A joint purchasing body for hospital, university and town hall canteens is tendering for a three-tray serving robot.
Staff load it and choose a table; it carries the dishes there and returns, so that waiting staff walk less.

1. Supply 1,500 a year. Price aim: 5,500 euros each, tooling included.
2. Carry 10 kg on each of three open trays and 10 kg on a surface below them. A tray takes two 220 mm plates side by side. Bottles 170 mm tall stand on every level.
3. Pass along a 700 mm aisle and turn on the spot in it. Height at most 1,400 mm. Empty mass at most 60 kg, for two people to lift.
4. Travel at 1 m/s or more. Fully loaded, climb access ramps of 1 in 12 and cross 8 mm floor strips.
5. Work 10 hours on a charge, then recharge unaided within 5 hours.
6. Find its way without tracks or markers in the building, and notice a bag lying on the floor ahead.
7. Take orders on a touch screen used standing, its middle 1.0 to 1.3 m above the floor.
8. Have a stop button within a standing person's reach, which halts it within 1 m from full speed on a level floor.
9. Withstand 100 N down on a tray's edge, 100 N square on the screen, 200 N down on the stop button and a 200 N kick at the foot.
10. Wipe clean. Half a litre spilled on any level must not reach the electrics.
11. Our own technicians do repairs. A battery change takes at most 15 minutes with hand tools.
12. The maker builds catering equipment with semi-skilled assemblers. Any mould must be a plain two-part tool without moving cores.

# The design

## What the canteen floor asks

The robot is estimated at 52 kg, so it drives at 92 kg loaded. A 1 in 12 ramp then pulls with 92 × 9.81 × 0.083 = 75 N. Starting at 0.5 m/s² adds 46 N.

The aisle leads to a round base 510 mm across, with two driven wheels near its middle. The axle lies 30 mm ahead of centre, so a turn sweeps 2 × (255 + 30) = 570 mm.

## Three choices that set the layout

| Choice | Taken | Rejected, and why |
|---|---|---|
| Tray support | A column at each end | One rear column: two 40 × 9 mm aluminium beams, 403 mm long, sag 6.5 mm under 100 N at the tip. Held at both ends they sag about 0.4 mm under 100 N at mid-span. |
| Wheel pressure | Rocker shared by wheel and front castor | A spring alone: set for 396 N on the tyres when loaded, it also puts 396 of the empty robot's 510 N on them, leaving 114 N on four castors. |
| Skins | Injection moulded | Formed sheet: the front skin and rear cover alone need 19 screw bosses, or 28,500 glued fixings a year. |

The price aim settles the third choice. It also keeps the sheet metal to laser cutting and bending, which need no press dies.

## Grip that grows with the dishes

Each steel arm pivots 62 mm ahead of the axle. A castor on its nose trails 56 mm ahead of the pivot when driving forward, and a sprung damper presses its tail 154 mm behind. Loaded, the front castors carry an estimated 254 N. Both tyres then bear (254 × 56 + 38 × 154 + 68 × 62) / 62 = 392 N, where 38 N is the springs and 68 N the wheels' weight; the arms' own weight brings it to about 396 N. Payload therefore adds grip. The rear castors are fixed to the bottom plate.

Geared motors on the axle line would need the battery's place: only 7.5 mm separates the battery hood's feet from the arms. Bought 165 mm hub motors fit.

| Each drive wheel | Needed | Available |
|---|---|---|
| Ramp start | 121 N × 0.0825 m / 2 = 5.0 N m | 8 N m rated |
| Standing on the ramp without power | 75 N × 0.0825 m / 2 = 3.1 N m | 4 N m brake |
| 10 mm strip, estimated 220 N | 9.1 N m | 15 N m peak |
| 1 m/s | 116 rpm | 200 rpm rated |
| Shaft at the clamp | 198 N × 44 mm = 8.7 N m | Under 30 MPa in the 16 mm hollow shaft |

There is no reducer. Two 6904 bearings carry each hub.

Without a mechanical brake the robot would creep down a ramp when its power is off, so each hub holds one that springs apply. If the supply fails on the move, the two pull with 2 × 4 / 0.0825 = 97 N and slow the loaded robot at 97 / 92 = 1.05 m/s². With all the load in front its rear castors lift at 1.1 m/s², so the driver does not short the motors as well. A part load stops harder: with three full trays and nothing below them, at 97 / 82 = 1.18 m/s². Standing in front, such a load may nod the robot on to its buffers; this stop is to be tested with full and part loads. A brake torque nearer the ramp's 3.1 N m would soften it and has to be worked out. Pushing a dead robot takes the same 97 N.

## Two plates, four uprights, three carriers

The bottom plate is 5 mm steel, low down where weight helps. The upper plate is 6 mm aluminium, at about 3 kg. Six posts hold them 148 mm apart, with the battery between them. Four 20 × 40 mm uprights stand on the upper plate.

Each tray lies on a welded aluminium carrier. With 100 N at the tray's edge, a side wing sees 100 × 189 / 540 = 35 MPa and a corner outrigger at most 100 × 153 / 338 = 45 MPa. Screws enter the tray from below, so its floor has no hole.

Trays repeat every 215 mm. Less the tray up to its floor (12 mm), the mat and the ledges that hold the beams, 191 mm stays clear. Over the top tray the canopy curves down in front, so a 170 mm bottle must stand 10 mm back from the mat's front edge. The mat is 490 mm wide, for two plates.

## A head that takes a fist

The stop button sits 255 mm behind the head bracket's upright leg, so 200 N makes 51 N m there. The 2 mm sheet needs two welded ribs. They are 6 mm thick and only 7 mm deep beside the uprights, and see about 200 MPa, hence S355 steel. Two props under the canopy panel pass the blow to the bracket above these ribs.

## Where half a litre goes

The trays' rims are open at both rear corners, so a large spill runs down. The lowest surface is a basin 29 mm deep, in which half a litre stands about 3 mm high. Dams behind the column liners stand 2 mm above its rim, so an overflow runs outward. The hatch over the electronics has twelve screws and a foam gasket squeezed from 4 to 2.6 mm.

## Seeing without markers

A lidar looks through a slot round the front of the base. Two depth cameras, 107 mm up, watch below its plane. They look 10° up with a 58° field, so they meet the floor 107 / tan 19° = 0.3 m ahead.

## Materials and processes

| Pieces | Material | Process and what it asks |
|---|---|---|
| White skins | PC-ABS | Injection moulding: draft, bosses along the mould's opening |
| Black shells, liners, trays, screen housing | ABS | The same; edges where mould halves slide shut lean |
| Tray mats | Silicone | Pressed |
| Bottom plate | S235 | Laser, drilled, tapped and reamed |
| Upper plate, hatch | 5052-H32 | Laser, drilled; upper plate also tapped |
| Arms, pivot, shock and lidar brackets, column feet, collar stays | S235 | Laser and bend; pivot and pin holes drilled afterwards |
| Light brackets, battery hood, head bracket | DC01 | Laser and bend |
| Head ribs | S355 | Laser, welded |
| Posts | 11SMnPb30 | Turned |
| Uprights | 6063-T6 | Stock profile, sawn, drilled and tapped |
| Carriers, castor blocks | 6061-T6 | Sawn bar; carriers drilled after welding |
| Axle clamps | 6061-T6 | Milled |
| Charging contacts | Brass C360 | Milled, nickel plated |

Bought: hub wheels, castors, dampers, battery, servo driver, computers, display, sensors, speakers, switches and connectors.

## Power and cables

The 25.6 V, 25 Ah battery holds 640 Wh; 60 W for 10 hours takes 600 Wh. The driver holds the wheels' brakes off at half voltage, and only while the robot drives. At about 20 W each on full voltage, that takes 2 × 20 / 4 = 10 W, so the 40 Wh spare lasts 40 / 10 = 4 hours of driving. The stop button has two closed contacts. One tells the main board; the other opens the driver's run line directly, so stopping does not wait for a computer.

Head power, data and stop leads climb the front column. Tray lights and the tray sensor use the rear one. Each motor lead has slack beside its arm. All leads of the rear shell end in one plug.

## Building it and opening it again

1. Fit posts, cameras, battery hood, drive units and castors to the bottom plate.
2. Lower on the upper plate with driver, uprights and dampers; pin the dampers.
3. Add computer, boards, deck, skirt, lidar and front shells.
4. Fit the column liners and hatch, then each carrier and tray from the lowest up.
5. Fit head, skins and screen; slide the battery in from behind and close the rear shell.

For a battery change, four screws free the rear shell and two free the battery lid.

## Verdict on each need

| Need | Verdict |
|---|---|
| 1,500 a year | Not shown: the processes suit it, but moulding and assembly hours have to be worked out |
| Price | Not costed; served by two-part moulds, die-free sheet metal and bought hub wheels. Pieces, assembly and 16 injection moulds must be added up against the 5,500 euros |
| 10 kg a level | To be tested at full load |
| Plates, bottles | Met: 490 mm wide, 191 mm clear, but for the front 10 mm of the top tray's mat |
| Aisle, height | Met: 570 mm turning circle in 700 mm, 1,254 mm high of 1,400 mm |
| Mass | Met by estimate: 52 kg of 60 kg |
| Speed | Met: 1 m/s, to which the driver is set |
| Ramp | Torque suffices; grip to be tested, with a centred load. Coming down in the wet, about 110 N of braking against 75 N leaves only 0.4 m/s², so the main board allows 0.5 m/s on a slope. Braking there is set to 0.3 m/s², or the wheels may slide: 0.5² / (2 × 0.3) = 0.4 m to stop. Starting uphill at 0.5 m/s² takes 121 N, more than wet tyres hold, so the start on a slope must be set lower; how low has to be worked out, as climbing also takes weight off the tyres |
| 8 mm strip | To be tested; needs a dry floor. In the wet, about 110 N of grip is far below the 220 N estimated for 10 mm, so that case stays open: it needs larger castors or a grippier tyre, or the buyer must say whether strips stay dry |
| 10 hours | To be tested with the brakes, whose coils use up the 40 Wh spare in about 4 hours of driving. With more driving, or as the battery ages, it falls short and needs a larger battery: a loss of 6 % of its capacity takes the whole spare |
| Recharge | Not yet met unaided: the robot has contacts and an infrared eye for docking, but the dock isn't in the model yet and must be designed. The time is to be tested: 25 Ah / 7 A = 3.6 h plus the final taper, against the 5 h allowed |
| No markers, bag ahead | To be tested |
| Screen height | Met: 1,197 mm, between 1,000 and 1,300 mm |
| Stop button, 1 m | In reach at 1,254 mm; 1² / (2 × 0.7) = 0.71 m, to be tested with reaction time |
| Tray edge | To be tested; the carrier's side bars see at most 45 MPa |
| Screen push | To be tested: it tips with 100 × (1.197 × cos 50° − 0.313 × sin 50°) = 53 N m against about 73 N m. That is why the screen leans back 50°: 12° lower round the crown, at 38°, it would tip with 69 N m, too close beside guests |
| Button blow, kick | To be tested |
| Wiping, spill | Smooth outer skins; spill to be tested, also at the rear shell's vents and speaker grilles, which lie below the basin's rim. The basin has no drain |
| Battery change | To be tested: six screws, three plugs |
| Two-part moulds | Met: each opens along one line |
| Semi-skilled assembly, own repairs | Helped by dowels, screws and plugs; both have to be tried with such staff |

Some weaknesses remain. Hard braking with all the load in front, or a push from behind high up, nods the robot on to its buffers. Full speed is therefore set to 1 m/s and braking to 0.7 m/s², which still stops it in 1² / (2 × 0.7) = 0.71 m. That takes 1 / 0.7 = 1.4 s, so the stop button cuts the drives' supply after 2 s; after one, the brakes would catch it still moving. Ramp and push are to be tested.

Safety at stairs is missed. They must be barred on the map, and ranging sensors in the head must also watch the floor beyond the stopping distance, and open the run line at an edge. Their place and aim have to be worked out, and a threshold that lets a ramp pass, which falls 1000 / 12 = 83 mm in a metre, but not a step down.

The model below still lacks these stair sensors. It may not be released for building until it has them.

design.py (build123d, millimetres) builds the pieces and their assembly, and ends with product, the parts list, where each made piece names the folder of its shop programs. Its other words: bodies: what moves as one, the first standing still; joins: how the copies of a body hold; joints: a tree, each at 0 in the pose drawn; stops: copies that meet at the end of a range; loops: pins that close a linkage; rolls: how it runs on the floor; springs: their two ends; cables: drawn only; order: each copy with the way it comes from, and how far; show: about six seconds of the product at work; along: threaded on before the wire is fixed; carries: the load of its use; yearly: how many are made in a year; spec: the ratings, loads, sizes and flows of such a product; drives: what moves each axis; tools: tool points with their payload. Part 1 of 4:

FILE: design.py
"""Three-tray restaurant serving robot. The front is -y, the robot's left is +x."""

import functools
import math

from build123d import *


# ---- The skin: one cylinder that closes in a sphere
BODY_R = 255
CROWN_Z = 993  # centre of the sphere
WALL = 3
RIB = 1.8
SEAM = 0.3
INNER_R = BODY_R - WALL
LINER_R = INNER_R - SEAM  # what lies just under a skin
DRAFT = 0.6  # bosses, ribs and cut edges
SHUT = 3  # lean of the edges along which a mould's halves slide shut
BLEND = WALL / 2  # radius in the corners between walls

SKIRT_Z = 24
BAND_Z = 54
WINDOW_Z = (83, 206)
WINDOW_END = -27
WINDOW_CORNERS = (24, 10)
COLLAR_Z = 297
COLLAR_CORNER = 30
FLARE_R = 55
SEAM_Z = 343
RIM_Z = 301
HORN_Z = 335
LEDGE_Z = 286
DECK_Z = 272
DAM_Z, DAM_R = 303, 246  # the dam behind each liner stands higher than the rim
BASIN_R = 242
BASIN_Y = (-194, 200)

SLOT_FLOOR = (164, 168)  # at the front and at its ends
SLOT_ROOF = (194, 187)
SLOT_END = -48
SLOT_BACK = (60, -172)
FASCIA_Z = 222
FASCIA_FOOT = BAND_Z + 0.5  # leaves room over the skirt for the vestige of its gate
FLANK_Y = -2.5  # where white meets black at the sides
EAR_Y = -COLLAR_CORNER - 8  # the fascia rises behind the collar's upper corners
LAP, LAP_Z = (6, 1.4), (88, 266)  # the collar's tongue under the rear shell: length and thickness, ends
COLLAR_SCREW_X, COLLAR_SCREW_Z = (-195, -80, 80, 195), 213
CAMERA_AT = (65, -221, 107)
CAMERA_YAW, FACET_PITCH = 36, 25
CAMERA_PITCH, CAMERA_SET = 10, 8  # behind its facet: the 58 degree field meets the floor 0.3 m ahead
CAMERA_SLOT = (72, 15)
CAMERA_FRAME = (80, 24, 0.5, 3)  # sunk round the slot: width, height, depth and rise
POCKET_Z = (95, 156)
POCKET_INNER = 22
POCKET_OUTER = 47
LIDAR_Y = -224
LIDAR_HOLE = 43

FRONT_HALF = 120
FRONT_FACE = 205  # the black side of the front column and canopy
COLUMN_EDGE = 221  # where white meets black
COLUMN_DRAFT = 5
COLUMN_ROUND = 14
INSET_HALF = 97  # black chin and canopy panel
CHIN_Z, CHIN_CORNER = 1004, 36
CHIN_EYE_Z = 1047
SKIN_SPLIT = 45  # degrees round the crown
LINER_SPLIT = 12
CANOPY_END = 108
CANOPY_CORNER = 45
PANEL_END = 88
STOP_AT, STOP_HOLE = (0, 38, CROWN_Z + 240), 16.2
CEILING_EYE = (0, -40, CROWN_Z + 252)

REAR_HALF = 115
REAR_FACE = 212
REAR_TOP = 1065
REAR_ARCH = (200, 48)  # crown and corner radii
REAR_FOOT = (180, 277)  # half width and lower edge of the white cover
REAR_FOOT_PLAY = 0.8  # at each side of it in the rear shell, for the shrinkage of both
REAR_SCREWS = [(s * 95, z) for z in (341, 609, 745, 881, 999) for s in (-1, 1)] + [(0, 1052)]
FRONT_SCREWS = [(s * 103, z) for z in (365, 560, 775, 980) for s in (-1, 1)]
CANOPY_SCREWS = [(s * 103, y) for y in (-135, -15, 60) for s in (-1, 1)]
POD_Z, SENSOR_Z = 897, 899
SENSOR_POD = (120, 30, 9)
SENSOR_DIP = 40  # its eyes look down at the middle of the tray below

SCREEN_AT = (0, -176.5, 1196.7)
SCREEN_TILT = 50  # a push on a steeper screen comes close to tipping the robot
SCREEN = (258, 174)
SCREEN_VIEW = (217, 136)  # lit area of a 10.1 inch 16:10 panel
GLASS = (232, 152, 6)  # the panel with its touch glass
SCREEN_CORNER = 10
SCREEN_WALL = 2.5
SCREEN_STEPS = (7, 14, 49)  # depths of the bezel, the back and the neck
NECK = (203, 158)
NECK_TAPER = 15
SCREEN_SCREWS = (246, 140)  # wider apart than the column, so that a straight driver passes it
BEZEL_BOSS = 5.6
VESA = 75  # VESA 75 pattern

TRAY_Z = (484, 699, 914)  # undersides
TRAY_R = 251
TRAY_Y = (-190, 198)
TRAY_CORNER = 60
TRAY_FLOOR = 12
TRAY_RIM = 21
TRAY_GAP = (125, 28)  # the rim is left out beyond this x and y
TRAY_LIGHT = (35, 4)  # degrees each way from the side, height
TRAY_RIBS, RIB_CLEAR = ((110, 160), (-68, 76)), 2  # between the carrier's bars
TRAY_BOSS, TRAY_HOLE, TRAY_WASHER = 8.5, 11, (15, 1.2)  # each boss floats in its hole of the carrier
MAT = 3
MAT_CUP = (72, 92, 84)  # diameter and pitches

# ---- Screws in the mouldings
PILOT, SCREW_PASS, BOSS_D = 2.3, 3.3, 6.2  # for 2.9 tapping screws
BOSS_L = 12
PILOT_MOST = 24  # deep, for the stiffness of the core pin
CUP_D, CUP_FLOOR = 7, 2.2
PASS = {3: 3.4, 4: 4.5, 5: 5.5, 6: 6.6, 10: 10.5}
FOOT_X, FOOT_Z = (-178, 0, 178), 77  # lower fixings of the fascia and collar
STAY_AT, STAY_RISE = (120, 210), 14  # the rear shell is screwed to two stays on each plate
COLLAR_STAY_X = 101
FLANK_STAY, FLANK_STAY_AT, FLANK_SCREWS = (38, 23, 39), (247, -7), (22, 14)  # width, foot and height; its outer corner; pitch and place of its screws
FORK_X, FORK_T, FORK_RISE, FORK_PLAY = 238, 1.5, (16, 32), 0.2  # the rear shell's ribs that slide on to each flank stay
SKIRT_LIP = 240.5  # radius of the blunt inner edge at its foot
SKIRT_FLOOR = 3.2  # keeps the tips of its screws out of the way of the battery
SKIRT_CUP, SKIRT_HOLE = 9, 5.2  # head and shank float by 0.6 each way, for the shrinkage across the ring
SKIRT_TOWERS = [(s * x, t * y) for s in (-1, 1) for t in (-1, 1) for x, y in ((229, 36), (160, 167), (32, 229))]
SKIRT_WALL, SKIRT_FLARE, SKIRT_RIBS = 3.5, 45, 9  # the floor that ties a tower to the ring widens by this angle; pitch of its two ribs
DECK_SCREWS = [(s * 86, t * 225) for s in (-1, 1) for t in (-1, 1)]
DECK_FEET = [(s * x, y) for s in (-1, 1) for x, y in ((185, -70), (185, 70), (131, -65), (131, 85))]
DECK_STANDOFF = 50
HATCH, HATCH_WAY, HATCH_Y, HATCH_T = (268, 374, 20), (224, 326, 8), -1, 3  # over the boards: lid and opening, with corner radii
HATCH_HOLE = 4.8  # ISO 273 coarse
HATCH_SCREWS = [(s * x, HATCH_Y + t * y) for s in (-1, 1) for t in (-1, 1) for x, y in ((124.5, 50), (124.5, 150), (45, 177))]
GASKET, GASKET_GAP, GUTTER_FLOOR = (5, 4), 2.6, 2.5  # foam tape, squeezed 35 %, in a gutter outside the lip round the opening
CHIN_SCREWS = [(s * 50, 1030) for s in (-1, 1)]
PANEL_SCREWS = [(s * 70, y) for s in (-1, 1) for y in (-58, 62)]
EYE_D, EYE_L, EYE_SCREWS = 16, 15, 29
EYE_HOLE = EYE_D + 0.4
SENSOR_WINDOW, SENSOR_SCREWS = (92, 14), 102
SERVICE = (88, 116, 156, 245)  # recess at the back: width, height, middle z, floor y
SERVICE_WALL = 2.5
CONTACT, CONTACT_Z, CONTACT_SCREWS = (60, 9, 9), (113, 133), 40
CONTACT_POST = (8, 6)  # reaches through the wall, so that the lug lies on brass
DOCK_EYE_Z = 156
SWITCH_AT, SOCKET_AT = (-20, 190), (20, 190)
SPEAKER_AT, SPEAKER_PITCH = (88, 218, 165), 42
SPEAKER_PILOT = 9.5  # least depth, for room under the screw's tip
TABLET_AT, TABLET_HOLES = (-54, 10), (48, 88)
HEAD_BOARD_AT, HEAD_BOARD_HOLES = (52, 26), (44, 48)
TABLET_DEPTH = 35
NECK_WAY, NECK_WAY_Y = (124, 24, 12.5), -69

# ---- Chassis
PLATE_R = 247
BOTTOM_Z, BOTTOM_T = 70, 5
UPPER_Z, UPPER_T = 223, 6
FLOOR_Z, SHELF_Z = BOTTOM_Z + BOTTOM_T, UPPER_Z + UPPER_T
POST_D, POST_THREAD, POST_CHAMFER = 20, 16, 0.5
POST_SPIGOT, POST_HOLE = (12, 3), 12.3
POSTS = [(s * x, y) for s in (-1, 1) for x, y in ((93, -124), (184, 108), (142, 186))]
FRONT_CASTOR, REAR_CASTOR = (66, -168), (91, 156)  # the battery slides out between the rear pair's nuts
CASTORS = [(s * x, y) for s in (-1, 1) for x, y in (FRONT_CASTOR, REAR_CASTOR)]
WHEEL_WELL, ARM_WELL = (164, 90), (103, 28)  # cut out beyond x, so far each way from the axle
FLANK_TONGUE = (221, -46)  # the plate reaches forward outside each wheel: inner edge and end
CASTOR_WELL = (3, 5)  # room round the castor block, along x and y
BRACKET_T, HEAVY_T = 2, 3
SHELL_BRACKET = (16, 34, 25)  # width, length of the foot, place of its screw
STAY, COLLAR_STAY = (20, 30, 19), (16, 71, 62)
CLINCH = {4: (5.4, 7.9), 5: (6.4, 8.7)}  # hole and body of a clinch nut
BATTERY, BATTERY_Y = (160, 210, 108), 5
BOX_T, BOX_PLAY, BOX_FOOT = 1.5, 2, 17
PAD = (100, 20, 3)  # foam tape, squeezed a third in that play
BOX_SCREWS = [(s * 92, BATTERY_Y + t * 80) for s in (-1, 1) for t in (-1, 1)]
LID, LID_SCREW_X, BOX_EAR = (206, 36, 18), 94, 24  # width, height and flange of the lid; height of the ears that it is screwed to
CAMERA, CAMERA_SCREWS = (76, 20, 16), 45
WINDOW = (78, 21, 1.5)
WINDOW_SHIFT = (3, 0.6)  # outward and up on its facet, over the inner end of the slot, which runs along y
CAMERA_BRACKET = (56, 20, 12)  # width, length of the foot, place of its screws; the foot points forward, clear of the castor block
CAMERA_FOOT_SCREWS = 30
LIDAR, LIDAR_SCREWS, LIDAR_CONE, LIDAR_COLLAR = (42, 18), 30, (39, 31, 35), 9
LIDAR_WAY, LIDAR_WAY_DROP = 22, 22  # lined to a bore of 18, it passes an RJ45 plug, 14.2 across corners, beside the supply lead
LIDAR_Z, LIDAR_BOLTS = UPPER_Z - HEAVY_T, [(s * 14, -187) for s in (-1, 1)]
DRIVER_WAY = 10  # holes in the bottom plate, under those bolts

# ---- Drive and suspension
# Each swing arm is a rocker with a front castor ahead of its pivot and the drive wheel behind it; the rear castors are fast to the frame.
# Payload, thrust and the spring press the wheel down, and a castor that meets an edge gives way and hands its load to the wheel.
# Pushed backward, the body gives 1 degree and then stands to 73 N m at least. Braking would lift its rear castors at 2 m/s2, or 1.1 with all the load on the front half.
TYRE_D, TYRE_W, TRACK = 165, 46, 384
AXLE_Y = -30
AXLE_D, AXLE_FLAT, AXLE_L = 16, 6.5, 80  # shaft of a 6.5 inch hub servo
AXLE_SHOULDER = 44  # from the middle of the tyre; it bears on the clamp
AXLE_Z = TYRE_D / 2
ARM_W = 40
ARM_X = TRACK / 2 - AXLE_SHOULDER - ARM_W / 2
ARM_Z = AXLE_Z + AXLE_FLAT  # underside of the web
PIVOT_Y, PIVOT_RISE = -92, 22
PIVOT_Z = ARM_Z + PIVOT_RISE
WHEEL_UP, WHEEL_DOWN = 6, 4  # degrees: the wheel on a 10 strip; the castor on it, or the foot of a 5 degree ramp
PIVOT_D, PIVOT_L = 10, 50  # shoulder screw ISO 7379
TUBE_D, TUBE_CHAMFER, BUSH_D, BUSH_L, BUSH_FLANGE = 18, 0.4, 12, 10, 1
BUSH_PRESS = 0.08  # oversize of the bush as sold
END_PLAY = 0.7  # of the arm between the bent cheeks of its bracket
TUBE_L = PIVOT_L - HEAVY_T - 2 * BUSH_FLANGE - END_PLAY
PIVOT_HOLES, PIVOT_SCREWS = (8.1, 10.1), (22, 32)
DOWEL_D, DOWEL_L, DOWEL_HOLE = 4, 10, 4.05  # ISO 2338, pressed into an H7 hole; they fix the toe
PIVOT_DOWEL_HOLE = 4.1  # bracket and plate are drilled in two jigs
CLAMP, CLAMP_GAP, CLAMP_SCREWS = (ARM_W, 44, 24), 0.2, (16, 30)
BLOCK_W, BLOCK_END, BLOCK_SCREWS = 38, 12, (16, 22)  # the bar under the arm's nose that holds the castor
BLOCK_LEAD = 9  # its castor stands so far ahead of its middle
BLOCK_Y = FRONT_CASTOR[1] + BLOCK_LEAD
BUFFER_D = 15
TAIL_BUFFER, NOSE_BUFFER = (6, 108), (10, -33)  # height, and reach behind the pivot
SHOCK_Y, SHOCK_Z, SHOCK_L = 62, 104.5, 100
PIN_D, PIN_L, PIN_HOLE = 6, 10, 5.1  # shoulder screw ISO 7379
SHOCK_X = ARM_X + ARM_W / 2 + PIN_L / 2
SHOCK_SCREWS = [(22, t * 11) for t in (-1, 1)]
DAMPER_D, DAMPER_PITCH, DAMPER_STROKE = 18, 1, 32  # its body is threaded
DAMPER_OUT = 13  # of that stroke, left for the wheel to drop
DAMPER_BODY, DAMPER_FLOOR, ROD_D = (45, 91), 87, 6  # ends of the body and of its bore, above the lower eye
BUMP_D, BUMP_H = 16, 6  # the rubber on its rod ends the wheel's rise before the piston bottoms
SPRING_D, SPRING_WIRE, SPRING_COILS, SPRING_FREE, SPRING_L = 26, 2, 8, 67, 54
SPRING_Z = 20  # its seat above the lower eye
SPRING_NUT, NUT_CHAMFER = (30, 5, 3), 0.5  # diameter, height and spigot

# ---- Frame
UPRIGHT = (40, 20)  # 20 x 40 profile, slot 5
UPRIGHT_X, UPRIGHT_Y, UPRIGHT_L = 42, 228, 776
UPRIGHT_IN, UPRIGHT_OUT = UPRIGHT_Y - UPRIGHT[1] / 2, UPRIGHT_Y + UPRIGHT[1] / 2
COLUMN_HALF = UPRIGHT_X + UPRIGHT[0] / 2
CELL = 10  # from a profile's middle to its bores
SLOT, SLOT_LIP, SLOT_DEEP, BORE, BORE_THREAD = 5.2, 1.8, 6.3, 4.2, 18
FOOT_Y, FOOT_BOLT_Z = (172, 204), (250, 330)
FOOT_SCREWS = [(s * 45, y) for s in (-1, 1) for y in (180, 195)]
BEAM, BEAM_THREAD, WING_REACH = (40, 9), 16, 240
OUTRIGGER_W, OUTRIGGER_REACH, OUTRIGGER_Y = 25, 180, (-130, 145)  # they carry the tray's corners
BAR_END = 12  # from the tip of a wing or outrigger to its hole
BEAM_FRONT, STUB_END, LAP_SCREW_Y = -185, -145, (-176, -155)  # the front of each beam lies on a stub
SEAL_LIP, SEAL_GRIP, SEAL_T, SEAL_GAP = 3, 0.4, 2, 1.4  # of the foam ring round a beam, squeezed 30 %
TIE_T = 2
HEAD_LOW, HEAD_BOLT_Z, HEAD_HALF, HEAD_WING, HEAD_END = 934, (950, 985), 48, 110, 72
HEAD_RIB_X, HEAD_RIB_T = 21, 6
HEAD_WASHER = (15, 1.2)  # ISO 7093 for M5: it reaches over the lips of the upright's slot
LIGHT_LEAD_X, LIGHT_DROP = 72, 7  # of the socket in the rear liner for each light of a tray

# ---- Electrics
PCB, PCB_STANDOFF, PCB_EDGE, PCB_CORNER = 1.6, 6, 4, 3
PCB_Z = SHELF_Z + PCB_STANDOFF
POWER_BOARD, POWER_Y = (130, 92), 116
FUSE_AT, FUSE_PEG = (38, 10), 2.4
MAIN_BOARD, MAIN_Y = (100, 70), 5
COMPUTER, COMPUTER_Y, COMPUTER_SCREWS = (140, 100, 24), -120, (152, 80)
DRIVER, DRIVER_Y, DRIVER_SCREWS = (150, 97, 31), 160, (141, 60)
CONNECTOR_AT, CONNECTOR, CONNECTOR_SCREWS = (-99, 166), (24, 32, 24), 34  # joins the rear shell's leads to the chassis
SHELL_PLUG, SHELL_PLUG_IN = (20, 28, 24), 10
GROMMET = (70, 22)
GROMMETS = [(0, -50, 0), (-92, 112, 90), (92, 112, 90)]  # x, y and turn
LIGHT_SOCKET, LIGHT_FLANGE, LIGHT_PLUG, LIGHT_PLUG_IN = (10, 8, 9), 1.5, (7, 5, 16), 6
ANTENNA_AT = (85, -FRONT_FACE - WALL, 420)
# Sockets of the boards: the edge that each looks out of, and its place along that edge
POWER_SOCKETS = {"battery": ("+x", 9), "driver": ("+x", -17), "run": ("+x", -32), "switch": ("-x", -24), "charger": ("-x", -12), "dock": ("-x", 4),
                 "computer": ("-y", -44), "link": ("-y", -25), "stop": ("-y", 12), "head": ("-y", 30)}
MAIN_SOCKETS = {"link": ("+y", -25), "sensor": ("+y", 22), "left lights": ("+x", 8), "right lights": ("-x", 8), "dock eye": ("-x", -14),
                "computer": ("-y", -26), "lidar": ("-y", 12), "can": ("-y", 22)}
HEAD_SOCKETS = {"supply": ("-y", -9), "speakers": ("-y", 6), "tablet": ("-x", -5), "audio": ("-x", 10), "display": ("+x", 13)}
TABLET_SOCKETS = {"camera": ("+x", -27), "link": ("+x", -9), "tablet": ("+x", 11), "audio": ("+x", 26), "display": ("+y", 0)}

UP = (Align.CENTER, Align.CENTER, Align.MIN)
DOWN = (Align.CENTER, Align.CENTER, Align.MAX)
SIDES = (-1, 1)
FORE, AFT, SKY, GROUND = (0, -1, 0), (0, 1, 0), (0, 0, 1), (0, 0, -1)
CROWN_AXIS = Axis((0, 0, CROWN_Z), (-1, 0, 0))


def sin(degrees):
    return math.sin(math.radians(degrees))


def cos(degrees):
    return math.cos(math.radians(degrees))


def tan(degrees):
    return math.tan(math.radians(degrees))


SCREEN_PLANE = Plane(SCREEN_AT, (1, 0, 0), (0, -cos(SCREEN_TILT), sin(SCREEN_TILT)))
HEAD_SEAT_Z = CROWN_Z + UPRIGHT_IN  # top of the head bracket


def across(y):
    """The plane at y, with x and z as its axes; its normal points to the front."""
    return Plane.XZ.offset(-y)


def skin_depth(x, z, r=INNER_R):
    """How far the capsule of radius r stands from the plane y = 0."""
    return math.sqrt(r * r - x * x - max(z - CROWN_Z, 0) ** 2)


def skin_height(x, y, r=INNER_R):
    """The height of the canopy's surface of radius r."""
    return CROWN_Z + math.sqrt(r * r - x * x - min(y, 0) ** 2)


def peg(at, way, d, length, draft=0):
    """A round body that starts d across at a point and widens by its draft."""
    plane = Plane(at, z_dir=way)
    return Solid.make_cone(d / 2, d / 2 + length * tan(draft), length, plane) if draft else Solid.make_cylinder(d / 2, length, plane)


def block(x, y, z):
    """A box between two values of x, y and z."""
    return Solid.make_box(abs(x[1] - x[0]), abs(y[1] - y[0]), abs(z[1] - z[0]), Plane((min(x), min(y), min(z))))


def outline(*corners):
    """A flat face through corners (u, v), or (u, v, radius) where one is round."""
    if sum(a[0] * b[1] - b[0] * a[1] for a, b in zip(corners, corners[1:] + corners[:1])) < 0:
        corners = corners[::-1]
    with BuildSketch() as face:
        Polygon(*[c[:2] for c in corners], align=None)
        for u, v, radius in (c for c in corners if len(c) > 2):
            fillet(face.vertices().sort_by_distance((u, v, 0))[0], radius)
    return face.sketch.face()


def both_sides(*corners):
    """The same, from the corners of its right half."""
    return outline(*corners, *[(-c[0], *c[1:]) for c in reversed(corners)])


def prism(face, plane, length, taper=0, round_end=0):
    """A face laid on a plane and drawn out along its normal, narrowing by taper, with a rounded far edge."""
    with BuildPart() as body:
        extrude(face.face(), amount=length, taper=taper)
        if round_end:
            fillet(body.edges().group_by(Axis.Z)[-1], round_end)
    return body.part.solid().moved(plane.location)


def lies_on(edge, body):
    """Whether an edge runs in the skin of a solid."""
    return all(body.shell().distance_to(edge.position_at(u)) < 0.01 for u in (0.3, 0.7))


def blended(body, tool, mode=Mode.ADD):
    """A body with another added or cut away, and rounded where the two meet."""
    with BuildPart() as both:
        add(body)
        add(tool, mode=mode)
        fillet([e for e in both.edges() if lies_on(e, tool) and lies_on(e, body)], BLEND)
    return both.part.solid()


def rounded(width, height, radius):
    with BuildSketch() as face:
        RectangleRounded(width, height, radius)
    return face.sketch.face()


def turned(*corners):
    """A body of revolution about z through corners (r, z)."""
    with BuildPart() as body:
        revolve(outline(*corners).moved(Plane.XZ.location), Axis.Z)
    return body.part.solid()


@functools.cache
def capsule(r):
    with BuildPart() as body:
        with BuildSketch(Plane.XZ):
            with BuildLine():
                Polyline((0, CROWN_Z + r), (0, 0), (r, 0), (r, CROWN_Z))
                CenterArc((0, CROWN_Z), r, 0, 90)
            make_face()
        revolve(axis=Axis.Z)
    return body.part.solid()


def boss(tip, way, length):
    """A screw boss from its tip to the middle of the wall behind it."""
    return peg(tip, way, BOSS_D, length, DRAFT)


def pilot(tip, way, length):
    return peg(tip, way, PILOT, length, -DRAFT)


def cup(seat, way, length, d=CUP_D):
    """The outside of a screw's cup, from the face that it seats with towards its mouth."""
    return peg(seat, way, d + 2 * CUP_FLOOR, length, 1)


def cup_room(seat, way, length, d=CUP_D, hole=SCREW_PASS, floor=CUP_FLOOR):
    """The room for the screw's head and shank in that cup."""
    return peg(Vector(seat) + Vector(way) * floor, way, d, length, 1).fuse(peg(seat, way, hole, floor + 1))


def rib(a, b, root, height, way=-1, thick=RIB):
    """A drafted rib between two points of the plan, standing from z = root."""
    run = Vector(b) - Vector(a)
    tip = thick / 2 - height * tan(DRAFT)
    plane = Plane((*a, root), x_dir=Vector(SKY).cross(run), z_dir=run)
    return prism(both_sides((thick / 2, -way), (tip, way * height)), plane, run.length)


def strip_faces(t, *corners):
    """The corners of both faces of a strip that is bent with an inside radius of t; its metal lies left of the first."""
    points = [Vector(c) for c in corners]
    left = [Vector(SKY).cross(b - a).normalized() for a, b in zip(points, points[1:])]
    near, far = [], []
    for p, before, after in zip(points, left[:1] + left, left + left[-1:]):
        turn = before.cross(after).Z
        radii = [(2 * t,), (t,)] if turn > 0.01 else [(t,), (2 * t,)] if turn < -0.01 else [(), ()]
        q = p + (before + after) * t / (1 + before.dot(after))
        near.append((p.X, p.Y, *radii[0]))
        far.append((q.X, q.Y, *radii[1]))
    return near, far


def folded(t, *corners):
    """That strip seen from its edge."""
    near, far = strip_faces(t, *corners)
    return outline(*near, *far[::-1])


def drilled(points, way, d, depth):
    """Holes from a list of points."""
    return [peg(p, way, d, depth) for p in points]


def at(point, way=SKY, x_dir=None):
    """The place of a piece whose z axis looks along way."""
    return Plane(origin=point, x_dir=x_dir, z_dir=way).location


# ---------------------------------------------------------------- Base shells
def flared(half, low, top, lift=0, wide=BODY_R + 10):
    """Front view of a column's foot: a collar that flares into the column."""
    edge = COLLAR_Z + lift
    return both_sides((wide, low), (wide, edge), (half + lift / 3, edge, FLARE_R), (half + lift / 3, top))


def sideways(face, half=BODY_R + 20):
    """A side view (y, z) drawn right through the robot."""
    return prism(face, Plane.YZ.offset(-half), 2 * half)


def foot_seat(x, z=FOOT_Z):
    """The back of one of the fascia's screw cups."""
    return x, BOSS_L + CUP_FLOOR - round(skin_depth(x, 0)), z


def skirt_bowl(inset=0):
    """All that lies within the skirt's face, or so far under it."""
    top, low = LINER_R + 1 - inset, BODY_R - 12 - 1.4 * inset
    with BuildPart() as bowl:
        with BuildSketch(Plane.XZ):
            with BuildLine():
                Polyline((low, SKIRT_Z), (0, SKIRT_Z), (0, BAND_Z - SEAM), (top, BAND_Z - SEAM), (top - 0.5, SKIRT_Z + 17))
                TangentArc((top - 0.5, SKIRT_Z + 17), (low, SKIRT_Z), tangent=(-0.04, -1))
            make_face()
        revolve(axis=Axis.Z)
    return bowl.part.solid()


def make_skirt():
    """One half of the kick ring."""
    with BuildPart() as skirt:
        add(skirt_bowl().cut(skirt_bowl(SKIRT_WALL), peg((0, 0, SKIRT_Z), SKY, 2 * SKIRT_LIP, SKIRT_WALL, SHUT)))
        split(bisect_by=across(-SEAM / 2))
        for x, y in (tower for tower in SKIRT_TOWERS if tower[1] < 0):  # a floor and two ribs tie each tower to the ring
            tower, out = Vector(x, y), Vector(x, y).normalized()
            fan = both_sides((4, -9, 8), (4 + 30 * tan(SKIRT_FLARE), 21))
            floor = prism(fan, Plane(tower + Vector(0, 0, SKIRT_Z), out.cross(Vector(SKY)), SKY), SKIRT_WALL, 2)
            roots = [tower + out.cross(Vector(SKY)) * (s * SKIRT_RIBS / 2) for s in SIDES]
            ribs = [rib(tuple(p)[:2], tuple(p + out * 25)[:2], SKIRT_Z + SKIRT_WALL, BAND_Z - SKIRT_Z - 2 * SKIRT_WALL, 1) for p in roots]
            add([cup((x, y, BOTTOM_Z), GROUND, BOTTOM_Z - SKIRT_Z, SKIRT_CUP), *[tie & skirt_bowl(1) for tie in (floor, *ribs)]])
            add(cup_room((x, y, BOTTOM_Z), GROUND, BOTTOM_Z, SKIRT_CUP, SKIRT_HOLE, SKIRT_FLOOR), mode=Mode.SUBTRACT)
    return skirt.part


def sensor_window():
    low, high = WINDOW_Z
    return sideways(outline((-BODY_R - 5, low), (WINDOW_END, low + 2.5, WINDOW_CORNERS[0]), (WINDOW_END, high - 3, WINDOW_CORNERS[1]), (-BODY_R - 5, high)))


def apron_view():
    reach = -BODY_R - 5
    rise = BODY_R * tan(DRAFT)  # draft of the lower edge
    return sideways(outline((reach, BAND_Z), (FLANK_Y, BAND_Z + rise, COLLAR_CORNER), (FLANK_Y, COLLAR_Z, COLLAR_CORNER), (-100, COLLAR_Z), (-100, SEAM_Z), (reach, SEAM_Z)))


def lap_tongues(grow=0):
    """One on each rear edge of the collar, tapered as a lead-in; grown, its room in the rear shell."""
    (length, thick), (low, high) = LAP, LAP_Z
    root, tip = FLANK_Y - 1, FLANK_Y + length + 2 * grow
    plan = outline((INNER_R - grow, root), (INNER_R + thick + grow, root), (INNER_R + thick - 0.3 + grow, tip), (INNER_R + 0.1 - grow, tip))
    tongue = prism(plan, Plane.XY.offset(low - 2 * grow), high - low + 4 * grow)
    return [tongue, tongue.mirror(Plane.YZ)]


BAND_SEATS = [foot_seat(x) for x in FOOT_X]
COLLAR_SEATS = [foot_seat(x, COLLAR_SCREW_Z) for x in COLLAR_SCREW_X]
COLLAR_STAY_SEATS = [foot_seat(s * COLLAR_STAY_X, SHELF_Z + STAY_RISE) for s in SIDES]


def make_collar():
    """The white front of the base: one closed frame round the sensor opening."""
    tips = [Vector(seat) + Vector(FORE) * CUP_FLOOR for seat in BAND_SEATS + COLLAR_SEATS + COLLAR_STAY_SEATS]
    with BuildPart() as collar:
        add(prism(ring(BODY_R, INNER_R), Plane.XY.offset(BAND_Z), SEAM_Z - SEAM - BAND_Z))
        add(prism(flared(FRONT_HALF, 0, 2 * SEAM_Z), across(0), BODY_R + 5), mode=Mode.INTERSECT)
        add(apron_view(), mode=Mode.INTERSECT)
        add(sensor_window(), mode=Mode.SUBTRACT)
        add([*lap_tongues(), *[boss(p, FORE, 2 * BOSS_L) & capsule(BODY_R - 1) for p in tips]])
        add([pilot(p, FORE, BOSS_L - 0.5) for p in tips], mode=Mode.SUBTRACT)
    return collar.part


@functools.cache
def lidar_slot(grow=0):
    """The wedge that the lidar sweeps, with a bevelled upper lip."""
    reach = -BODY_R - 10
    gap = sideways(outline((reach, SLOT_FLOOR[0] - grow), (SLOT_END + 8, SLOT_FLOOR[1] - grow), (SLOT_END + 8, SLOT_ROOF[1] + grow), (reach, SLOT_ROOF[0] + grow)))
    bevel = turned((LINER_R - 22 - 1.4 * grow, 180), (LINER_R + 8, 180), (LINER_R + 8, 210 + 1.4 * grow))
    x, y = SLOT_BACK
    plan = both_sides((BODY_R + 5, reach - 5), (BODY_R + 5, SLOT_END + 1.18 * grow), (x - 0.29 * grow, y + grow, 80 - grow))
    slot = (gap.fuse(bevel) & prism(plan, Plane.XY, CROWN_Z)).solid()
    back = slot.edges().filter_by(Axis.Z, reverse=True).filter_by_position(Axis.Y, y - 1, 0).filter_by_position(Axis.X, -LINER_R, LINER_R)
    return slot.fillet(BLEND + grow, back)


def camera_plane(side, pitch=FACET_PITCH):
    """The facet that a depth camera looks through, or at its own pitch the way that it looks."""
    x, y, z = CAMERA_AT
    look = (side * sin(CAMERA_YAW) * cos(pitch), -cos(CAMERA_YAW) * cos(pitch), sin(pitch))
    return Plane((side * x, y, z), (cos(CAMERA_YAW), side * sin(CAMERA_YAW), 0), look)


@functools.cache
def camera_pockets(grow=0):
    facet, middle = camera_plane(1), Vector(sin(22), -cos(22))
    faces = [
        (facet.origin, facet.z_dir),
        (facet.origin + facet.x_dir * POCKET_OUTER, Vector(-0.37, -0.81, 0.46)),
        (Vector(POCKET_INNER, -LINER_R, 0), Vector(cos(12), -sin(12), 0)),
        (middle * LINER_R + Vector(0, 0, POCKET_Z[0] - 1), middle * 0.06 + Vector(SKY)),
        (middle * LINER_R + Vector(0, 0, POCKET_Z[1]), middle * 0.3 + Vector(GROUND)),
    ]
    with BuildPart() as pocket:
        add(block((-20, 400), (-285, -100), (50, 220)))
        for origin, normal in faces:
            split(bisect_by=Plane(origin - normal.normalized() * grow, z_dir=normal))
        fillet([e for e in pocket.edges() if e.center().Y > -284], 5 + grow)
    return [pocket.part.solid(), pocket.part.solid().mirror(Plane.YZ)]


def camera_slots():
    with BuildSketch() as slot:
        SlotOverall(*CAMERA_SLOT)
    return [Solid.extrude(slot.sketch.face().moved(camera_plane(s).offset(0.5).location), Vector(0, 6, 0)) for s in SIDES]


def camera_frames():
    width, height, depth, rise = CAMERA_FRAME
    frame = rounded(width, height, 3).moved(Pos(0, rise))
    return [Solid.extrude(frame.moved(camera_plane(s).offset(-depth).location), Vector(0, -3, 0)) for s in SIDES]


@functools.cache
def fascia_body(inset):
    return peg((0, 0, BAND_Z - 10), SKY, 2 * (LINER_R - inset), RIM_Z).cut(lidar_slot(inset), *camera_pockets(inset)).solid()


def fascia_room():
    """The room behind the fascia's wall, rounded along the slot and the pockets."""
    room = peg((0, 0, BAND_Z - 10), SKY, 2 * (LINER_R - WALL), RIM_Z)
    for tool in (lidar_slot(WALL), *camera_pockets(WALL)):
        room = blended(room, tool, Mode.SUBTRACT)
    knee = room.edges().sort_by_distance((0, 3 * WALL - LINER_R, SLOT_ROOF[0] + WALL))[0]  # between the slot's roof and its bevel
    return room.fillet(BLEND, [knee])


def lidar_way():
    """Open to the back, so that the fascia slides off past the lidar."""
    half, end = LIDAR_HOLE / 2, SLOT_BACK[1] + 2 * WALL
    mouth = half + (end - LIDAR_Y) * tan(SHUT)
    with BuildSketch() as notch:
        with BuildLine():
            Polyline((-half, LIDAR_Y), (-mouth, end), (mouth, end), (half, LIDAR_Y))
            ThreePointArc((half, LIDAR_Y), (0, LIDAR_Y - half), (-half, LIDAR_Y))
        make_face()
    return Solid.extrude(notch.sketch.face().moved(Pos(0, 0, SLOT_FLOOR[0] + 2.3)), Vector(0, 0, 50))


def fascia_view():
    reach = -BODY_R - 5
    return sideways(outline((reach, FASCIA_FOOT), (FLANK_Y, FASCIA_FOOT), (FLANK_Y, COLLAR_Z), (EAR_Y, COLLAR_Z), (EAR_Y - 12, FASCIA_Z), (reach, FASCIA_Z)))


def make_fascia():
    """Black front of the base, with the lidar's slot and the cameras' pockets."""
    with BuildPart() as fascia:
        add(fascia_body(0))
        add(fascia_room(), mode=Mode.SUBTRACT)
        add(fascia_view(), mode=Mode.INTERSECT)
        add([*camera_slots(), *camera_frames(), lidar_way()], mode=Mode.SUBTRACT)
        add([cup(seat, FORE, 2 * BOSS_L) & capsule(LINER_R - 1) for seat in BAND_SEATS + COLLAR_SEATS])
        add([cup_room(seat, FORE, 2 * BOSS_L) for seat in BAND_SEATS + COLLAR_SEATS], mode=Mode.SUBTRACT)
    return fascia.part


def service_recess(grow=0):
    width, height, z, y = SERVICE
    return prism(rounded(width + 8 + 2 * grow, height + 8 + 2 * grow, 14 + grow), Plane((0, y + 14, z), (1, 0, 0), FORE), 14 + grow, 12, BLEND + grow)


def rear_foot(beside=0, below=0):
    half, low = REAR_FOOT
    return both_sides((half + beside, low - below, 12 + below), (half + beside, RIM_Z + 10))


def rear_openings():
    """Holes through the rear shell: vents, speaker grilles and the service recess's fittings."""
    x, _, z = SPEAKER_AT
    with BuildSketch() as holes:
        with Locations(*[(s * x, z) for s in SIDES]):
            Circle(1.75)
            for ring, count in ((8, 6), (16, 12)):
                with PolarLocations(ring, count):
                    Circle(1.75)
        with Locations(*[(s * 58, 252) for s in SIDES]):
            with GridLocations(8, 0, 9, 1):
                SlotOverall(28, 3.5, rotation=90)
        with Locations(*[(0, z) for z in CONTACT_Z]):
            with GridLocations(CONTACT_SCREWS, 0, 2, 1):
                Circle(PASS[3] / 2)
            Circle(CONTACT_POST[0] / 2 + 0.2)
        for at, d in ((SWITCH_AT, 20), (SOCKET_AT, 16.2), ((0, DOCK_EYE_Z), 10.2)):
            with Locations(at):
                Circle(d / 2)
    return [prism(hole, across(BODY_R + 2), 32) for hole in holes.faces()]


def speaker_screws():
    x, y, z = SPEAKER_AT
    return [(s * x + i * SPEAKER_PITCH / 2, y, z + k * SPEAKER_PITCH / 2) for s in SIDES for i in SIDES for k in SIDES]


def stay_seats():
    return [(s * STAY_AT[0], STAY_AT[1], z + STAY_RISE) for z in (FLOOR_Z, SHELF_Z) for s in SIDES]


def flank_forks():
    """Level ribs at the rear shell's front edges. Each has a slot with a lead-in, which holds the edge to a flank stay both ways."""
    edge, reach, x = FLANK_Y + SEAM, 95, FLANK_STAY_AT[0] - BRACKET_T / 2
    half, root = BRACKET_T / 2 + FORK_PLAY, FLANK_STAY_AT[1] + FLANK_STAY[0] / 2 + 1
    tip, tail = FORK_T / 2, FORK_T / 2 + reach * tan(DRAFT)
    blade = prism(outline((edge, -tip), (edge + reach, -tail), (edge + reach, tail), (edge, tip)), Plane.YZ, BODY_R)
    plan = outline((FORK_X, edge), (BODY_R, edge), (BODY_R, edge + reach), (FORK_X - reach * tan(DRAFT), edge + reach))
    slot = both_sides((half + 2.5, edge - 1), (half + 0.15, edge + 4), (half, root)).moved(Pos(x, 0))
    fork = blade & prism(plan - slot, Plane.XY.offset(-WALL), 2 * WALL)
    forks = [fork.moved(Pos(0, 0, z + rise)) for z in (FLOOR_Z, SHELF_Z) for rise in FORK_RISE]
    return forks + [f.mirror(Plane.YZ) for f in forks]


def make_rear_shell():
    """Black back of the base."""
    inside = capsule(BODY_R - 1)
    with BuildPart() as shell:
        add(peg((0, 0, BAND_Z), SKY, 2 * BODY_R, COLLAR_Z - BAND_Z).cut(service_recess()))
        add(blended(capsule(INNER_R), service_recess(SERVICE_WALL), Mode.SUBTRACT), mode=Mode.SUBTRACT)
        split(bisect_by=across(FLANK_Y + SEAM), keep=Keep.BOTTOM)
        add(prism(rear_foot(REAR_FOOT_PLAY, SEAM), across(BODY_R + 5), BODY_R), mode=Mode.SUBTRACT)
        x, y, z = SPEAKER_AT
        tips = speaker_screws()
        ducts = [peg((s * x, y + 3.5, z), AFT, 49, 36, DRAFT).cut(peg((s * x, y + 3, z), AFT, 46, 37, -DRAFT)) for s in SIDES]
        add([body & inside for body in (*ducts, *flank_forks())])
        feet = shell.edges().filter_by(GeomType.LINE, reverse=True).filter_by_position(Axis.Z, BAND_Z + 1, REAR_FOOT[1] - 1)
        fillet([e for e in feet if abs(e.center().X) > SERVICE[0] and e.length > 10 * WALL and lies_on(e, capsule(INNER_R))], BLEND / 2)
        add([body & inside for body in (*[boss(p, AFT, 36) for p in tips], *[cup(p, AFT, 24, 8.5) for p in stay_seats()])])
        add([pilot(p, AFT, max(skin_depth(p[0], 0) - p[1] - 0.5, SPEAKER_PILOT)) for p in tips], mode=Mode.SUBTRACT)
        add([*rear_openings(), *lap_tongues(FORK_PLAY), *[cup_room(p, AFT, 24, 8.5, PASS[4]) for p in stay_seats()]], mode=Mode.SUBTRACT)
    return shell.part


@functools.cache
def basin(grow=0):
    """The room inside the deck's rim, with a ledge at the foot of each column."""
    top = HORN_Z + 10
    dish = turned((0, DECK_Z - grow), (BASIN_R - 1.5 + grow, DECK_Z - grow, 8 + grow), (BASIN_R + 2 + grow, top), (0, top))
    for y in BASIN_Y:
        s = math.copysign(1, y)
        ledge = sideways(outline((y + s * (grow - 4), DECK_Z - 10 - grow), (y + s * grow, LEDGE_Z - grow, 5 - grow), (s * 300, LEDGE_Z - grow), (s * 300, DECK_Z - 10 - grow)))
        dish = dish.cut(ledge) if grow else blended(dish, ledge, Mode.SUBTRACT)
    return dish.solid()


def under_rim(lift):
    """All that lies below the edge of the white collar and of the rear cover, raised by lift."""
    return prism(flared(FRONT_HALF, 0, 2 * SEAM_Z, lift), across(0), BODY_R + 40).fuse(prism(flared(REAR_HALF, 0, 2 * SEAM_Z, lift), across(BODY_R + 40), BODY_R + 40))


def column_gaps(low=LEDGE_Z, grow=0):
    return [prism(both_sides((half + SEAM + grow, low), (half + SEAM + grow + 1, HORN_Z + 20)), across(y), 100) for half, y in ((FRONT_HALF, BASIN_Y[0] - 2), (REAR_HALF, BASIN_Y[1] + 102))]


def behind_liners(inset, taper):
    """The room that lies so far behind the faces of both liners, from the ledge upward."""
    rear = both_sides((REAR_HALF + 0.7 - inset, BODY_R + 5), (REAR_HALF - 0.4 - inset, REAR_FACE + inset, 11 - inset))
    return [prism(plan, Plane.XY.offset(LEDGE_Z), DAM_Z + 1 - LEDGE_Z, taper) for plan in (column_section(inset), rear)]


def faceted(reach, low, high):
    """A body of thirty flat sides, which stand so far from the middle at its foot and lean outward."""
    with BuildSketch() as plan:
        RegularPolygon(reach + (high - low) * tan(SHUT), 30, major_radius=False)
    return prism(plan.sketch, Plane((0, 0, high), (1, 0, 0), GROUND), high - low, SHUT)


def plinth_reach():
    return faceted(DAM_R + RIB, LEDGE_Z - WALL, HORN_Z)


def plinths():
    """A floor and two cheeks round the foot of each column, out to the skins."""
    return [gap & plinth_reach() for gap in column_gaps(LEDGE_Z - WALL, WALL)]


def dams():
    """Each runs behind its liner from cheek to cheek, so that the basin spills over its rim and not into the base."""
    trough = faceted(DAM_R, LEDGE_Z, DAM_Z).cut(*behind_liners(WALL + 0.4, DRAFT))
    return [(plinth & block((-300, 300), (-300, 300), (LEDGE_Z, DAM_Z))).cut(trough, *behind_liners(WALL + 0.4 + RIB, -DRAFT)) for plinth in plinths()]


def dam_room():
    """Notches the edges of a liner where they cross the ends of its dam."""
    near, far, low, high = DAM_R - SEAM, BODY_R + 10, LEDGE_Z - 10, DAM_Z + SEAM
    lean = (far - near) * tan(2 * SHUT)
    return turned((near, low), (far, low - lean), (far, high + lean), (near, high))


def hatch_plan(size, grow=0):
    width, length, corner = size
    return rounded(width + 2 * grow, length + 2 * grow, corner + grow).moved(Pos(0, HATCH_Y))


HATCH_Z = DECK_Z - HATCH_T
GASKET_Z = HATCH_Z - GASKET_GAP


def hatch_rebate():
    """The room for the hatch, and under it a gutter in which the gasket lies."""
    return prism(hatch_plan(HATCH, 0.5), Plane.XY.offset(GASKET_Z), DECK_Z - GASKET_Z, -1)


def hatch_holes():
    """For the inserts: blind, and outside the gasket."""
    return [peg((x, y, HATCH_Z), GROUND, d, depth) for x, y in HATCH_SCREWS for d, depth in ((5, 8), (PASS[4], 10))]


def make_deck():
    """The fourth carrying surface: a basin whose rim caps the base shells."""
    with BuildPart() as deck:
        add(peg((0, 0, COLLAR_Z), SKY, 2 * BODY_R, HORN_Z - COLLAR_Z, -1).cut(under_rim(SEAM)))
        add([basin(WALL), *plinths()])
        roots = deck.edges().filter_by_position(Axis.Z, LEDGE_Z + 1, HORN_Z - 1).filter_by(GeomType.LINE, reverse=True)
        fillet([e for e in roots if e.length > 10 * WALL and lies_on(e, basin(WALL))], BLEND)  # under the rim and beside the cheeks
        add(under_rim(RIM_Z - COLLAR_Z) & block((-300, 300), (-300, 300), (0, HORN_Z)), mode=Mode.INTERSECT)
        add([basin(), *column_gaps()], mode=Mode.SUBTRACT)
        add(dams())
        for end in SIDES:  # way for the uprights and cables
            add(block((-78, 78), (end * (UPRIGHT_IN - 0.7), end * 300), (DECK_Z, LEDGE_Z + 1)), mode=Mode.SUBTRACT)
        under = DECK_Z - WALL
        for s in SIDES:
            add([rib((s * HATCH[0] / 2, y), (s * 220, y), under, 6) for y in (-35, 40)] + [rib((s * 160, -150), (s * 160, 150), under, 6)])
        for x, y in DECK_FEET:
            add(peg((x, y, SHELF_Z), SKY, 12, under + 1 - SHELF_Z, DRAFT).cut(peg((x, y, SHELF_Z), SKY, 9.4, under - SHELF_Z, -0.5)))
        add(prism(hatch_plan(HATCH, WALL), Plane.XY.offset(-under - 1), under + 1 + GUTTER_FLOOR - GASKET_Z, 2).mirror(Plane.XY))  # frame of the hatch
        add(hatch_rebate(), mode=Mode.SUBTRACT)
        add(prism(hatch_plan(HATCH_WAY, RIB), Plane.XY.offset(GASKET_Z), GASKET_GAP, 2))  # the lip keeps what stands in the gutter off the boards
        add([peg((x, y, GASKET_Z), way, 9.5, length, -DRAFT) for x, y in HATCH_SCREWS for way, length in ((SKY, GASKET_GAP), (GROUND, 12 - GASKET_GAP))])
        add([*hatch_holes(), prism(hatch_plan(HATCH_WAY), Plane.XY.offset(SHELF_Z), DECK_Z - SHELF_Z)], mode=Mode.SUBTRACT)
        for x, y in DECK_SCREWS:
            seat = (x, y, SHELF_Z + DECK_STANDOFF)
            add(cup(seat, SKY, LEDGE_Z - 1 - seat[2], 8.5))
            add(cup_room(seat, SKY, 10, 8.5, PASS[4]), mode=Mode.SUBTRACT)
    return deck.part


def make_hatch():
    """Lies flush in the deck, over the fuse, the boards and the computer."""
    with BuildPart() as hatch:
        extrude(hatch_plan(HATCH), amount=HATCH_T)
        with Locations(*[(x, y, HATCH_T) for x, y in HATCH_SCREWS]):
            CounterSinkHole(HATCH_HOLE / 2, 4.5, counter_sink_angle=90)
    return hatch.part

# ---------------------------------------------------------------- Front column and canopy
def column_half(depth, inset=0):
    return FRONT_HALF + (depth - COLUMN_EDGE) * tan(COLUMN_DRAFT) - inset / cos(COLUMN_DRAFT)


def column_section(inset=0):
    """Across the front column, open towards its white side."""
    far, face = BODY_R + 5, FRONT_FACE + inset
    return both_sides((column_half(far, inset), -far), (column_half(face, inset), -face, COLUMN_ROUND - inset))


def ring(outer, inner=0):
    with BuildSketch() as face:
        Circle(outer)
        if inner:
            Circle(inner, mode=Mode.SUBTRACT)
    return face.sketch.face()


def bend(section, start, end):
    """A section of the column taken round the crown between two angles."""
    return Solid.revolve(section.moved(Pos(0, 0, CROWN_Z)).rotate(CROWN_AXIS, start), end - start, CROWN_AXIS)


def column(section, low, end):
    """A section taken up from z = low and round the crown."""
    return prism(section, Plane.XY.offset(low), CROWN_Z - low).fuse(bend(section, 0, end)).solid()


@functools.cache
def canopy_tail(inset=0):
    """The canopy's straight end, with its rounded corners."""
    far = BODY_R + 5
    half, end = column_half(far, inset), CANOPY_END + column_half(far, inset) - FRONT_HALF
    plan = both_sides((half, 60), (half, -end, CANOPY_CORNER - inset))
    body = prism(plan, Plane((0, 0, CROWN_Z + far), (1, 0, 0), GROUND), far - FRONT_FACE - inset, COLUMN_DRAFT, COLUMN_ROUND - inset)
    return (body & block((-200, 200), (0, 200), (CROWN_Z, 2 * CROWN_Z))).solid()


def roof(outer, inner=0):
    """The capsule's section drawn on along the canopy."""
    return prism(ring(outer, inner), Plane((0, 0, CROWN_Z), (1, 0, 0), AFT), 2 * CANOPY_END)


@functools.cache
def canopy_body(start, outer, inner=0, inset=0):
    return bend((column_section(inset) & ring(outer, inner)).face(), start, 90).fuse(canopy_tail(inset) & roof(outer, inner)).solid()


def chin_opening(grow=0):
    return prism(both_sides((INSET_HALF + grow, CHIN_Z - grow, CHIN_CORNER + grow), (INSET_HALF + grow, CROWN_Z + 300)), across(-100), 200)


def panel_opening(grow=0):
    return prism(both_sides((INSET_HALF + grow, -BODY_R), (INSET_HALF + grow, PANEL_END + grow, 25 + grow)), Plane.XY.offset(CROWN_Z + 100), 200)


def column_seat(x, z, end):
    """Where a liner's cup meets the boss of its skin; end is -1 at the front."""
    return x, end * (round(skin_depth(x, z)) - BOSS_L), z


def canopy_seat(x, y):
    """The tip of one of the canopy's bosses: the rear four stand on the head bracket."""
    return x, y, HEAD_SEAT_Z if y > -100 else round(skin_height(x, y)) - BOSS_L


def canopy_cup(x, y):
    return x, y, canopy_seat(x, y)[2] - (BRACKET_T if y > -100 else 0)


def make_front_skin():
    with BuildPart() as skin:
        add(column((column_section() & ring(BODY_R, INNER_R)).face(), SEAM_Z, SKIN_SPLIT))
        add(chin_opening(), mode=Mode.SUBTRACT)
        tips = [column_seat(x, z, -1) for x, z in FRONT_SCREWS]
        add([boss(p, FORE, 2 * BOSS_L) & capsule(BODY_R - 1) for p in tips])
        add([pilot(p, FORE, BOSS_L - 0.5) for p in tips], mode=Mode.SUBTRACT)
    return skin.part


def make_canopy():
    with BuildPart() as canopy:
        add(canopy_body(SKIN_SPLIT + 0.07, BODY_R, INNER_R))
        add(panel_opening(), mode=Mode.SUBTRACT)
        end = CANOPY_END + column_half(BODY_R) - FRONT_HALF
        add(roof(BODY_R, INNER_R) & block((-8, 8), (CANOPY_END, end), (CROWN_Z, 2 * CROWN_Z)))  # a square land for the gate
        tips = [canopy_seat(x, y) for x, y in CANOPY_SCREWS]
        add([boss(p, SKY, 2 * BOSS_L) & canopy_body(SKIN_SPLIT, BODY_R - 1) for p in tips])
        add([pilot(p, SKY, skin_height(*p[:2]) - p[2] - 0.5) for p in tips], mode=Mode.SUBTRACT)
    return canopy.part


def socket_levels(end):
    """The middles of the beams at the rear, and of the stubs that they lie on at the front."""
    return [z + end * BEAM[1] / 2 for z in TRAY_Z]


def socket_plane(x, depth, z, end):
    return Plane((x, end * depth, z), (1, 0, 0), (0, end, 0))


SEAL_Y = UPRIGHT_IN - SEAL_GAP


def beam_sockets(face, end):
    """Collars behind a liner round the tray beams, and the bosses for the tie plates."""
    out = []
    for z in socket_levels(end):
        out += [prism(rounded(BEAM[0] + 5, BEAM[1] + 5, 2), socket_plane(s * UPRIGHT_X, face + 1, z, end), SEAL_Y - face - 1, DRAFT) for s in SIDES]
        out.append(boss((0, end * UPRIGHT_OUT, z), (0, -end, 0), UPRIGHT_OUT - face - 1))
    return out


def beam_slots(face, end):
    """Each with a lead-in at its mouth."""
    mouths = [socket_plane(s * UPRIGHT_X, face - 0.5, z, end) for z in socket_levels(end) for s in SIDES]
    slot, lead_in = rounded(BEAM[0] + 1, BEAM[1] + 1, 0.5), rounded(BEAM[0] + 3.4, BEAM[1] + 3.4, 1.7)
    return [prism(slot, mouth, UPRIGHT_IN - face + 1, DRAFT).fuse(prism(lead_in, mouth, 1.4, 45)) for mouth in mouths]


def tie_pilots(face, end):
    return [pilot((0, end * UPRIGHT_OUT, z), (0, -end, 0), min(UPRIGHT_OUT - face - 2 * WALL, PILOT_MOST)) for z in socket_levels(end)]


def make_beam_seal():
    """Stuck on a liner's collar, it grips the beam and is squeezed against the upright."""
    with BuildPart() as seal:
        with BuildSketch():
            RectangleRounded(BEAM[0] + 2 * SEAL_LIP, BEAM[1] + 2 * SEAL_LIP, SEAL_LIP)
            Rectangle(BEAM[0] - SEAL_GRIP, BEAM[1] - SEAL_GRIP, mode=Mode.SUBTRACT)
        extrude(amount=SEAL_T)
    return seal.part


def make_front_liner():
    """Black side of the front column but for its edge."""
    seats = [column_seat(x, z, -1) for x, z in FRONT_SCREWS]
    with BuildPart() as liner:
        add(column((column_section() & ring(LINER_R)).cut(column_section(WALL)).face(), LEDGE_Z + SEAM, LINER_SPLIT))
        add([cup(p, AFT, BOSS_L + 4) & column(column_section(1), LEDGE_Z, LINER_SPLIT) for p in seats] + beam_sockets(FRONT_FACE, -1))
        add([cup_room(p, AFT, 2 * BOSS_L) for p in seats] + beam_slots(FRONT_FACE, -1) + tie_pilots(FRONT_FACE, -1) + [dam_room()], mode=Mode.SUBTRACT)
    return liner.part


def make_canopy_liner():
    seats = [canopy_cup(x, y) for x, y in CANOPY_SCREWS]
    with BuildPart() as liner:
        add(canopy_body(LINER_SPLIT + 0.08, LINER_R))
        add(canopy_body(LINER_SPLIT - 2, BODY_R, 0, WALL), mode=Mode.SUBTRACT)
        add([cup(p, GROUND, 3 * BOSS_L) & canopy_body(LINER_SPLIT, BODY_R, 0, 1) for p in seats])
        add([cup_room(p, GROUND, 3 * BOSS_L) for p in seats], mode=Mode.SUBTRACT)
    return liner.part


# ---------------------------------------------------------------- Head
def below_screen(depth):
    """A plane parallel to the screen, that faces into the head."""
    return Plane((0, 0, -depth), (1, 0, 0), GROUND)


def screen_neck(inset=0, top=SCREEN_STEPS[1] - 1):
    _, back, deep = SCREEN_STEPS
    grow = (back - top) * tan(NECK_TAPER) - inset / cos(NECK_TAPER)
    return prism(rounded(NECK[0] + 2 * grow, NECK[1] + 2 * grow, 28 + grow), below_screen(top), deep - top - inset, NECK_TAPER, 4 - inset if inset >= 0 else 0)


def neck_room():
    return screen_neck(-0.5).moved(SCREEN_PLANE.location)


def eye_screws(x, y, z):
    return [(x + s * EYE_SCREWS / 2, y, z) for s in SIDES]


CHIN_EYE = (0, -round(skin_depth(0, CHIN_EYE_Z, BODY_R)) - 1, CHIN_EYE_Z)


def make_chin():
    tips = [(x, -UPRIGHT_IN, z) for x, z in CHIN_SCREWS] + eye_screws(0, CHIN_EYE[1] + EYE_L, CHIN_EYE_Z)
    with BuildPart() as chin:
        add(bend((column_section() & ring(BODY_R, INNER_R)).face(), -2, SCREEN_TILT - 14))
        add(chin_opening(-SEAM), mode=Mode.INTERSECT)
        add(neck_room(), mode=Mode.SUBTRACT)
        add(chin.solids().sort_by(SortBy.VOLUME)[-1], mode=Mode.REPLACE)
        add([boss(p, FORE, 36) & capsule(BODY_R - 1) for p in tips])
        add([pilot(p, FORE, skin_depth(p[0], p[2]) + p[1] - 0.5) for p in tips], mode=Mode.SUBTRACT)
        add(peg(Vector(CHIN_EYE) + Vector(FORE) * 3, AFT, EYE_HOLE, 10), mode=Mode.SUBTRACT)
    return chin.part


def stop_well(grow=0):
    x, y, z = STOP_AT
    well = peg((x, y, z - grow), SKY, 40 + 1.2 * grow, 20 + grow, 35)
    return well.fillet(BLEND + grow, well.edges().group_by(Axis.Z)[0])


def make_canopy_panel():
    """Black top of the canopy."""
    x, y, z = CEILING_EYE
    tips = [(u, v, HEAD_SEAT_Z) for u, v in PANEL_SCREWS] + eye_screws(x, y, z - EYE_L)
    inside = canopy_body(SKIN_SPLIT, BODY_R - 1)
    with BuildPart() as panel:
        add(canopy_body(SCREEN_TILT + 9, BODY_R, INNER_R))
        add(panel_opening(-SEAM), mode=Mode.INTERSECT)
        add(neck_room(), mode=Mode.SUBTRACT)
        add(panel.solids().sort_by(SortBy.VOLUME)[-1], mode=Mode.REPLACE)
        props = [prism(rounded(1.4, 36, 0.5), Plane((s * HEAD_RIB_X, STOP_AT[1], HEAD_SEAT_Z)), 36, -DRAFT) for s in SIDES]  # take a blow on the button
        add(blended(panel.solid(), (stop_well(WALL) & inside).solid()), mode=Mode.REPLACE)
        add([body & inside for body in (*props, *[boss(p, SKY, 36) for p in tips])])
        add([pilot(p, SKY, skin_height(*p[:2]) - p[2] - 0.5) for p in tips], mode=Mode.SUBTRACT)
        add([stop_well(), peg((*STOP_AT[:2], STOP_AT[2] + 1), GROUND, STOP_HOLE, 6), peg((x, y, z + 4), GROUND, EYE_HOLE, 11)], mode=Mode.SUBTRACT)
    return panel.part


def corners(size, at=(0, 0)):
    return [(at[0] + i * size[0] / 2, at[1] + k * size[1] / 2) for i in SIDES for k in SIDES]


def screen_pan(plane, depth, inset=0):
    return prism(rounded(SCREEN[0] - 2 * inset, SCREEN[1] - 2 * inset, SCREEN_CORNER - inset), plane, depth - inset, 5, 3 - inset)


def screen_window():
    """Half a millimetre clear of the lit area all round, and bevelled for the finger."""
    return prism(rounded(SCREEN_VIEW[0] + 1, SCREEN_VIEW[1] + 1, 1), Plane.XY.offset(-SCREEN_WALL), SCREEN_WALL, -20)


def make_screen_bezel():
    lip, back, _ = SCREEN_STEPS
    tips = [(x, y, SCREEN_WALL - back) for x, y in corners(SCREEN_SCREWS)]
    with BuildPart() as bezel:
        add(screen_pan(Plane.XY.offset(-lip), lip))
        add([screen_pan(Plane.XY.offset(-lip), lip, SCREEN_WALL), screen_window()], mode=Mode.SUBTRACT)
        with BuildSketch(Plane.XY.offset(-SCREEN_WALL)):  # ribs that centre the glass
            with GridLocations(GLASS[0] + 2, 80, 2, 2):
                Rectangle(1.5, 20)
            with GridLocations(140, GLASS[1] + 2, 2, 2):
                Rectangle(20, 1.5)
        extrude(amount=-3, taper=2)
        add([peg(p, SKY, BEZEL_BOSS, -1 - p[2], DRAFT) for p in tips])
        add([rib((x, y), (math.copysign(SCREEN[0] / 2 - 1.5, x), y), -SCREEN_WALL, lip - SCREEN_WALL, thick=BEZEL_BOSS - 0.4) for x, y, _ in tips])
        add([pilot(p, SKY, -2 - p[2]) for p in tips], mode=Mode.SUBTRACT)
    return bezel.part


def head_board_screws():
    return [(x, y, -TABLET_DEPTH) for x, y in corners(TABLET_HOLES, TABLET_AT) + corners(HEAD_BOARD_HOLES, HEAD_BOARD_AT)]
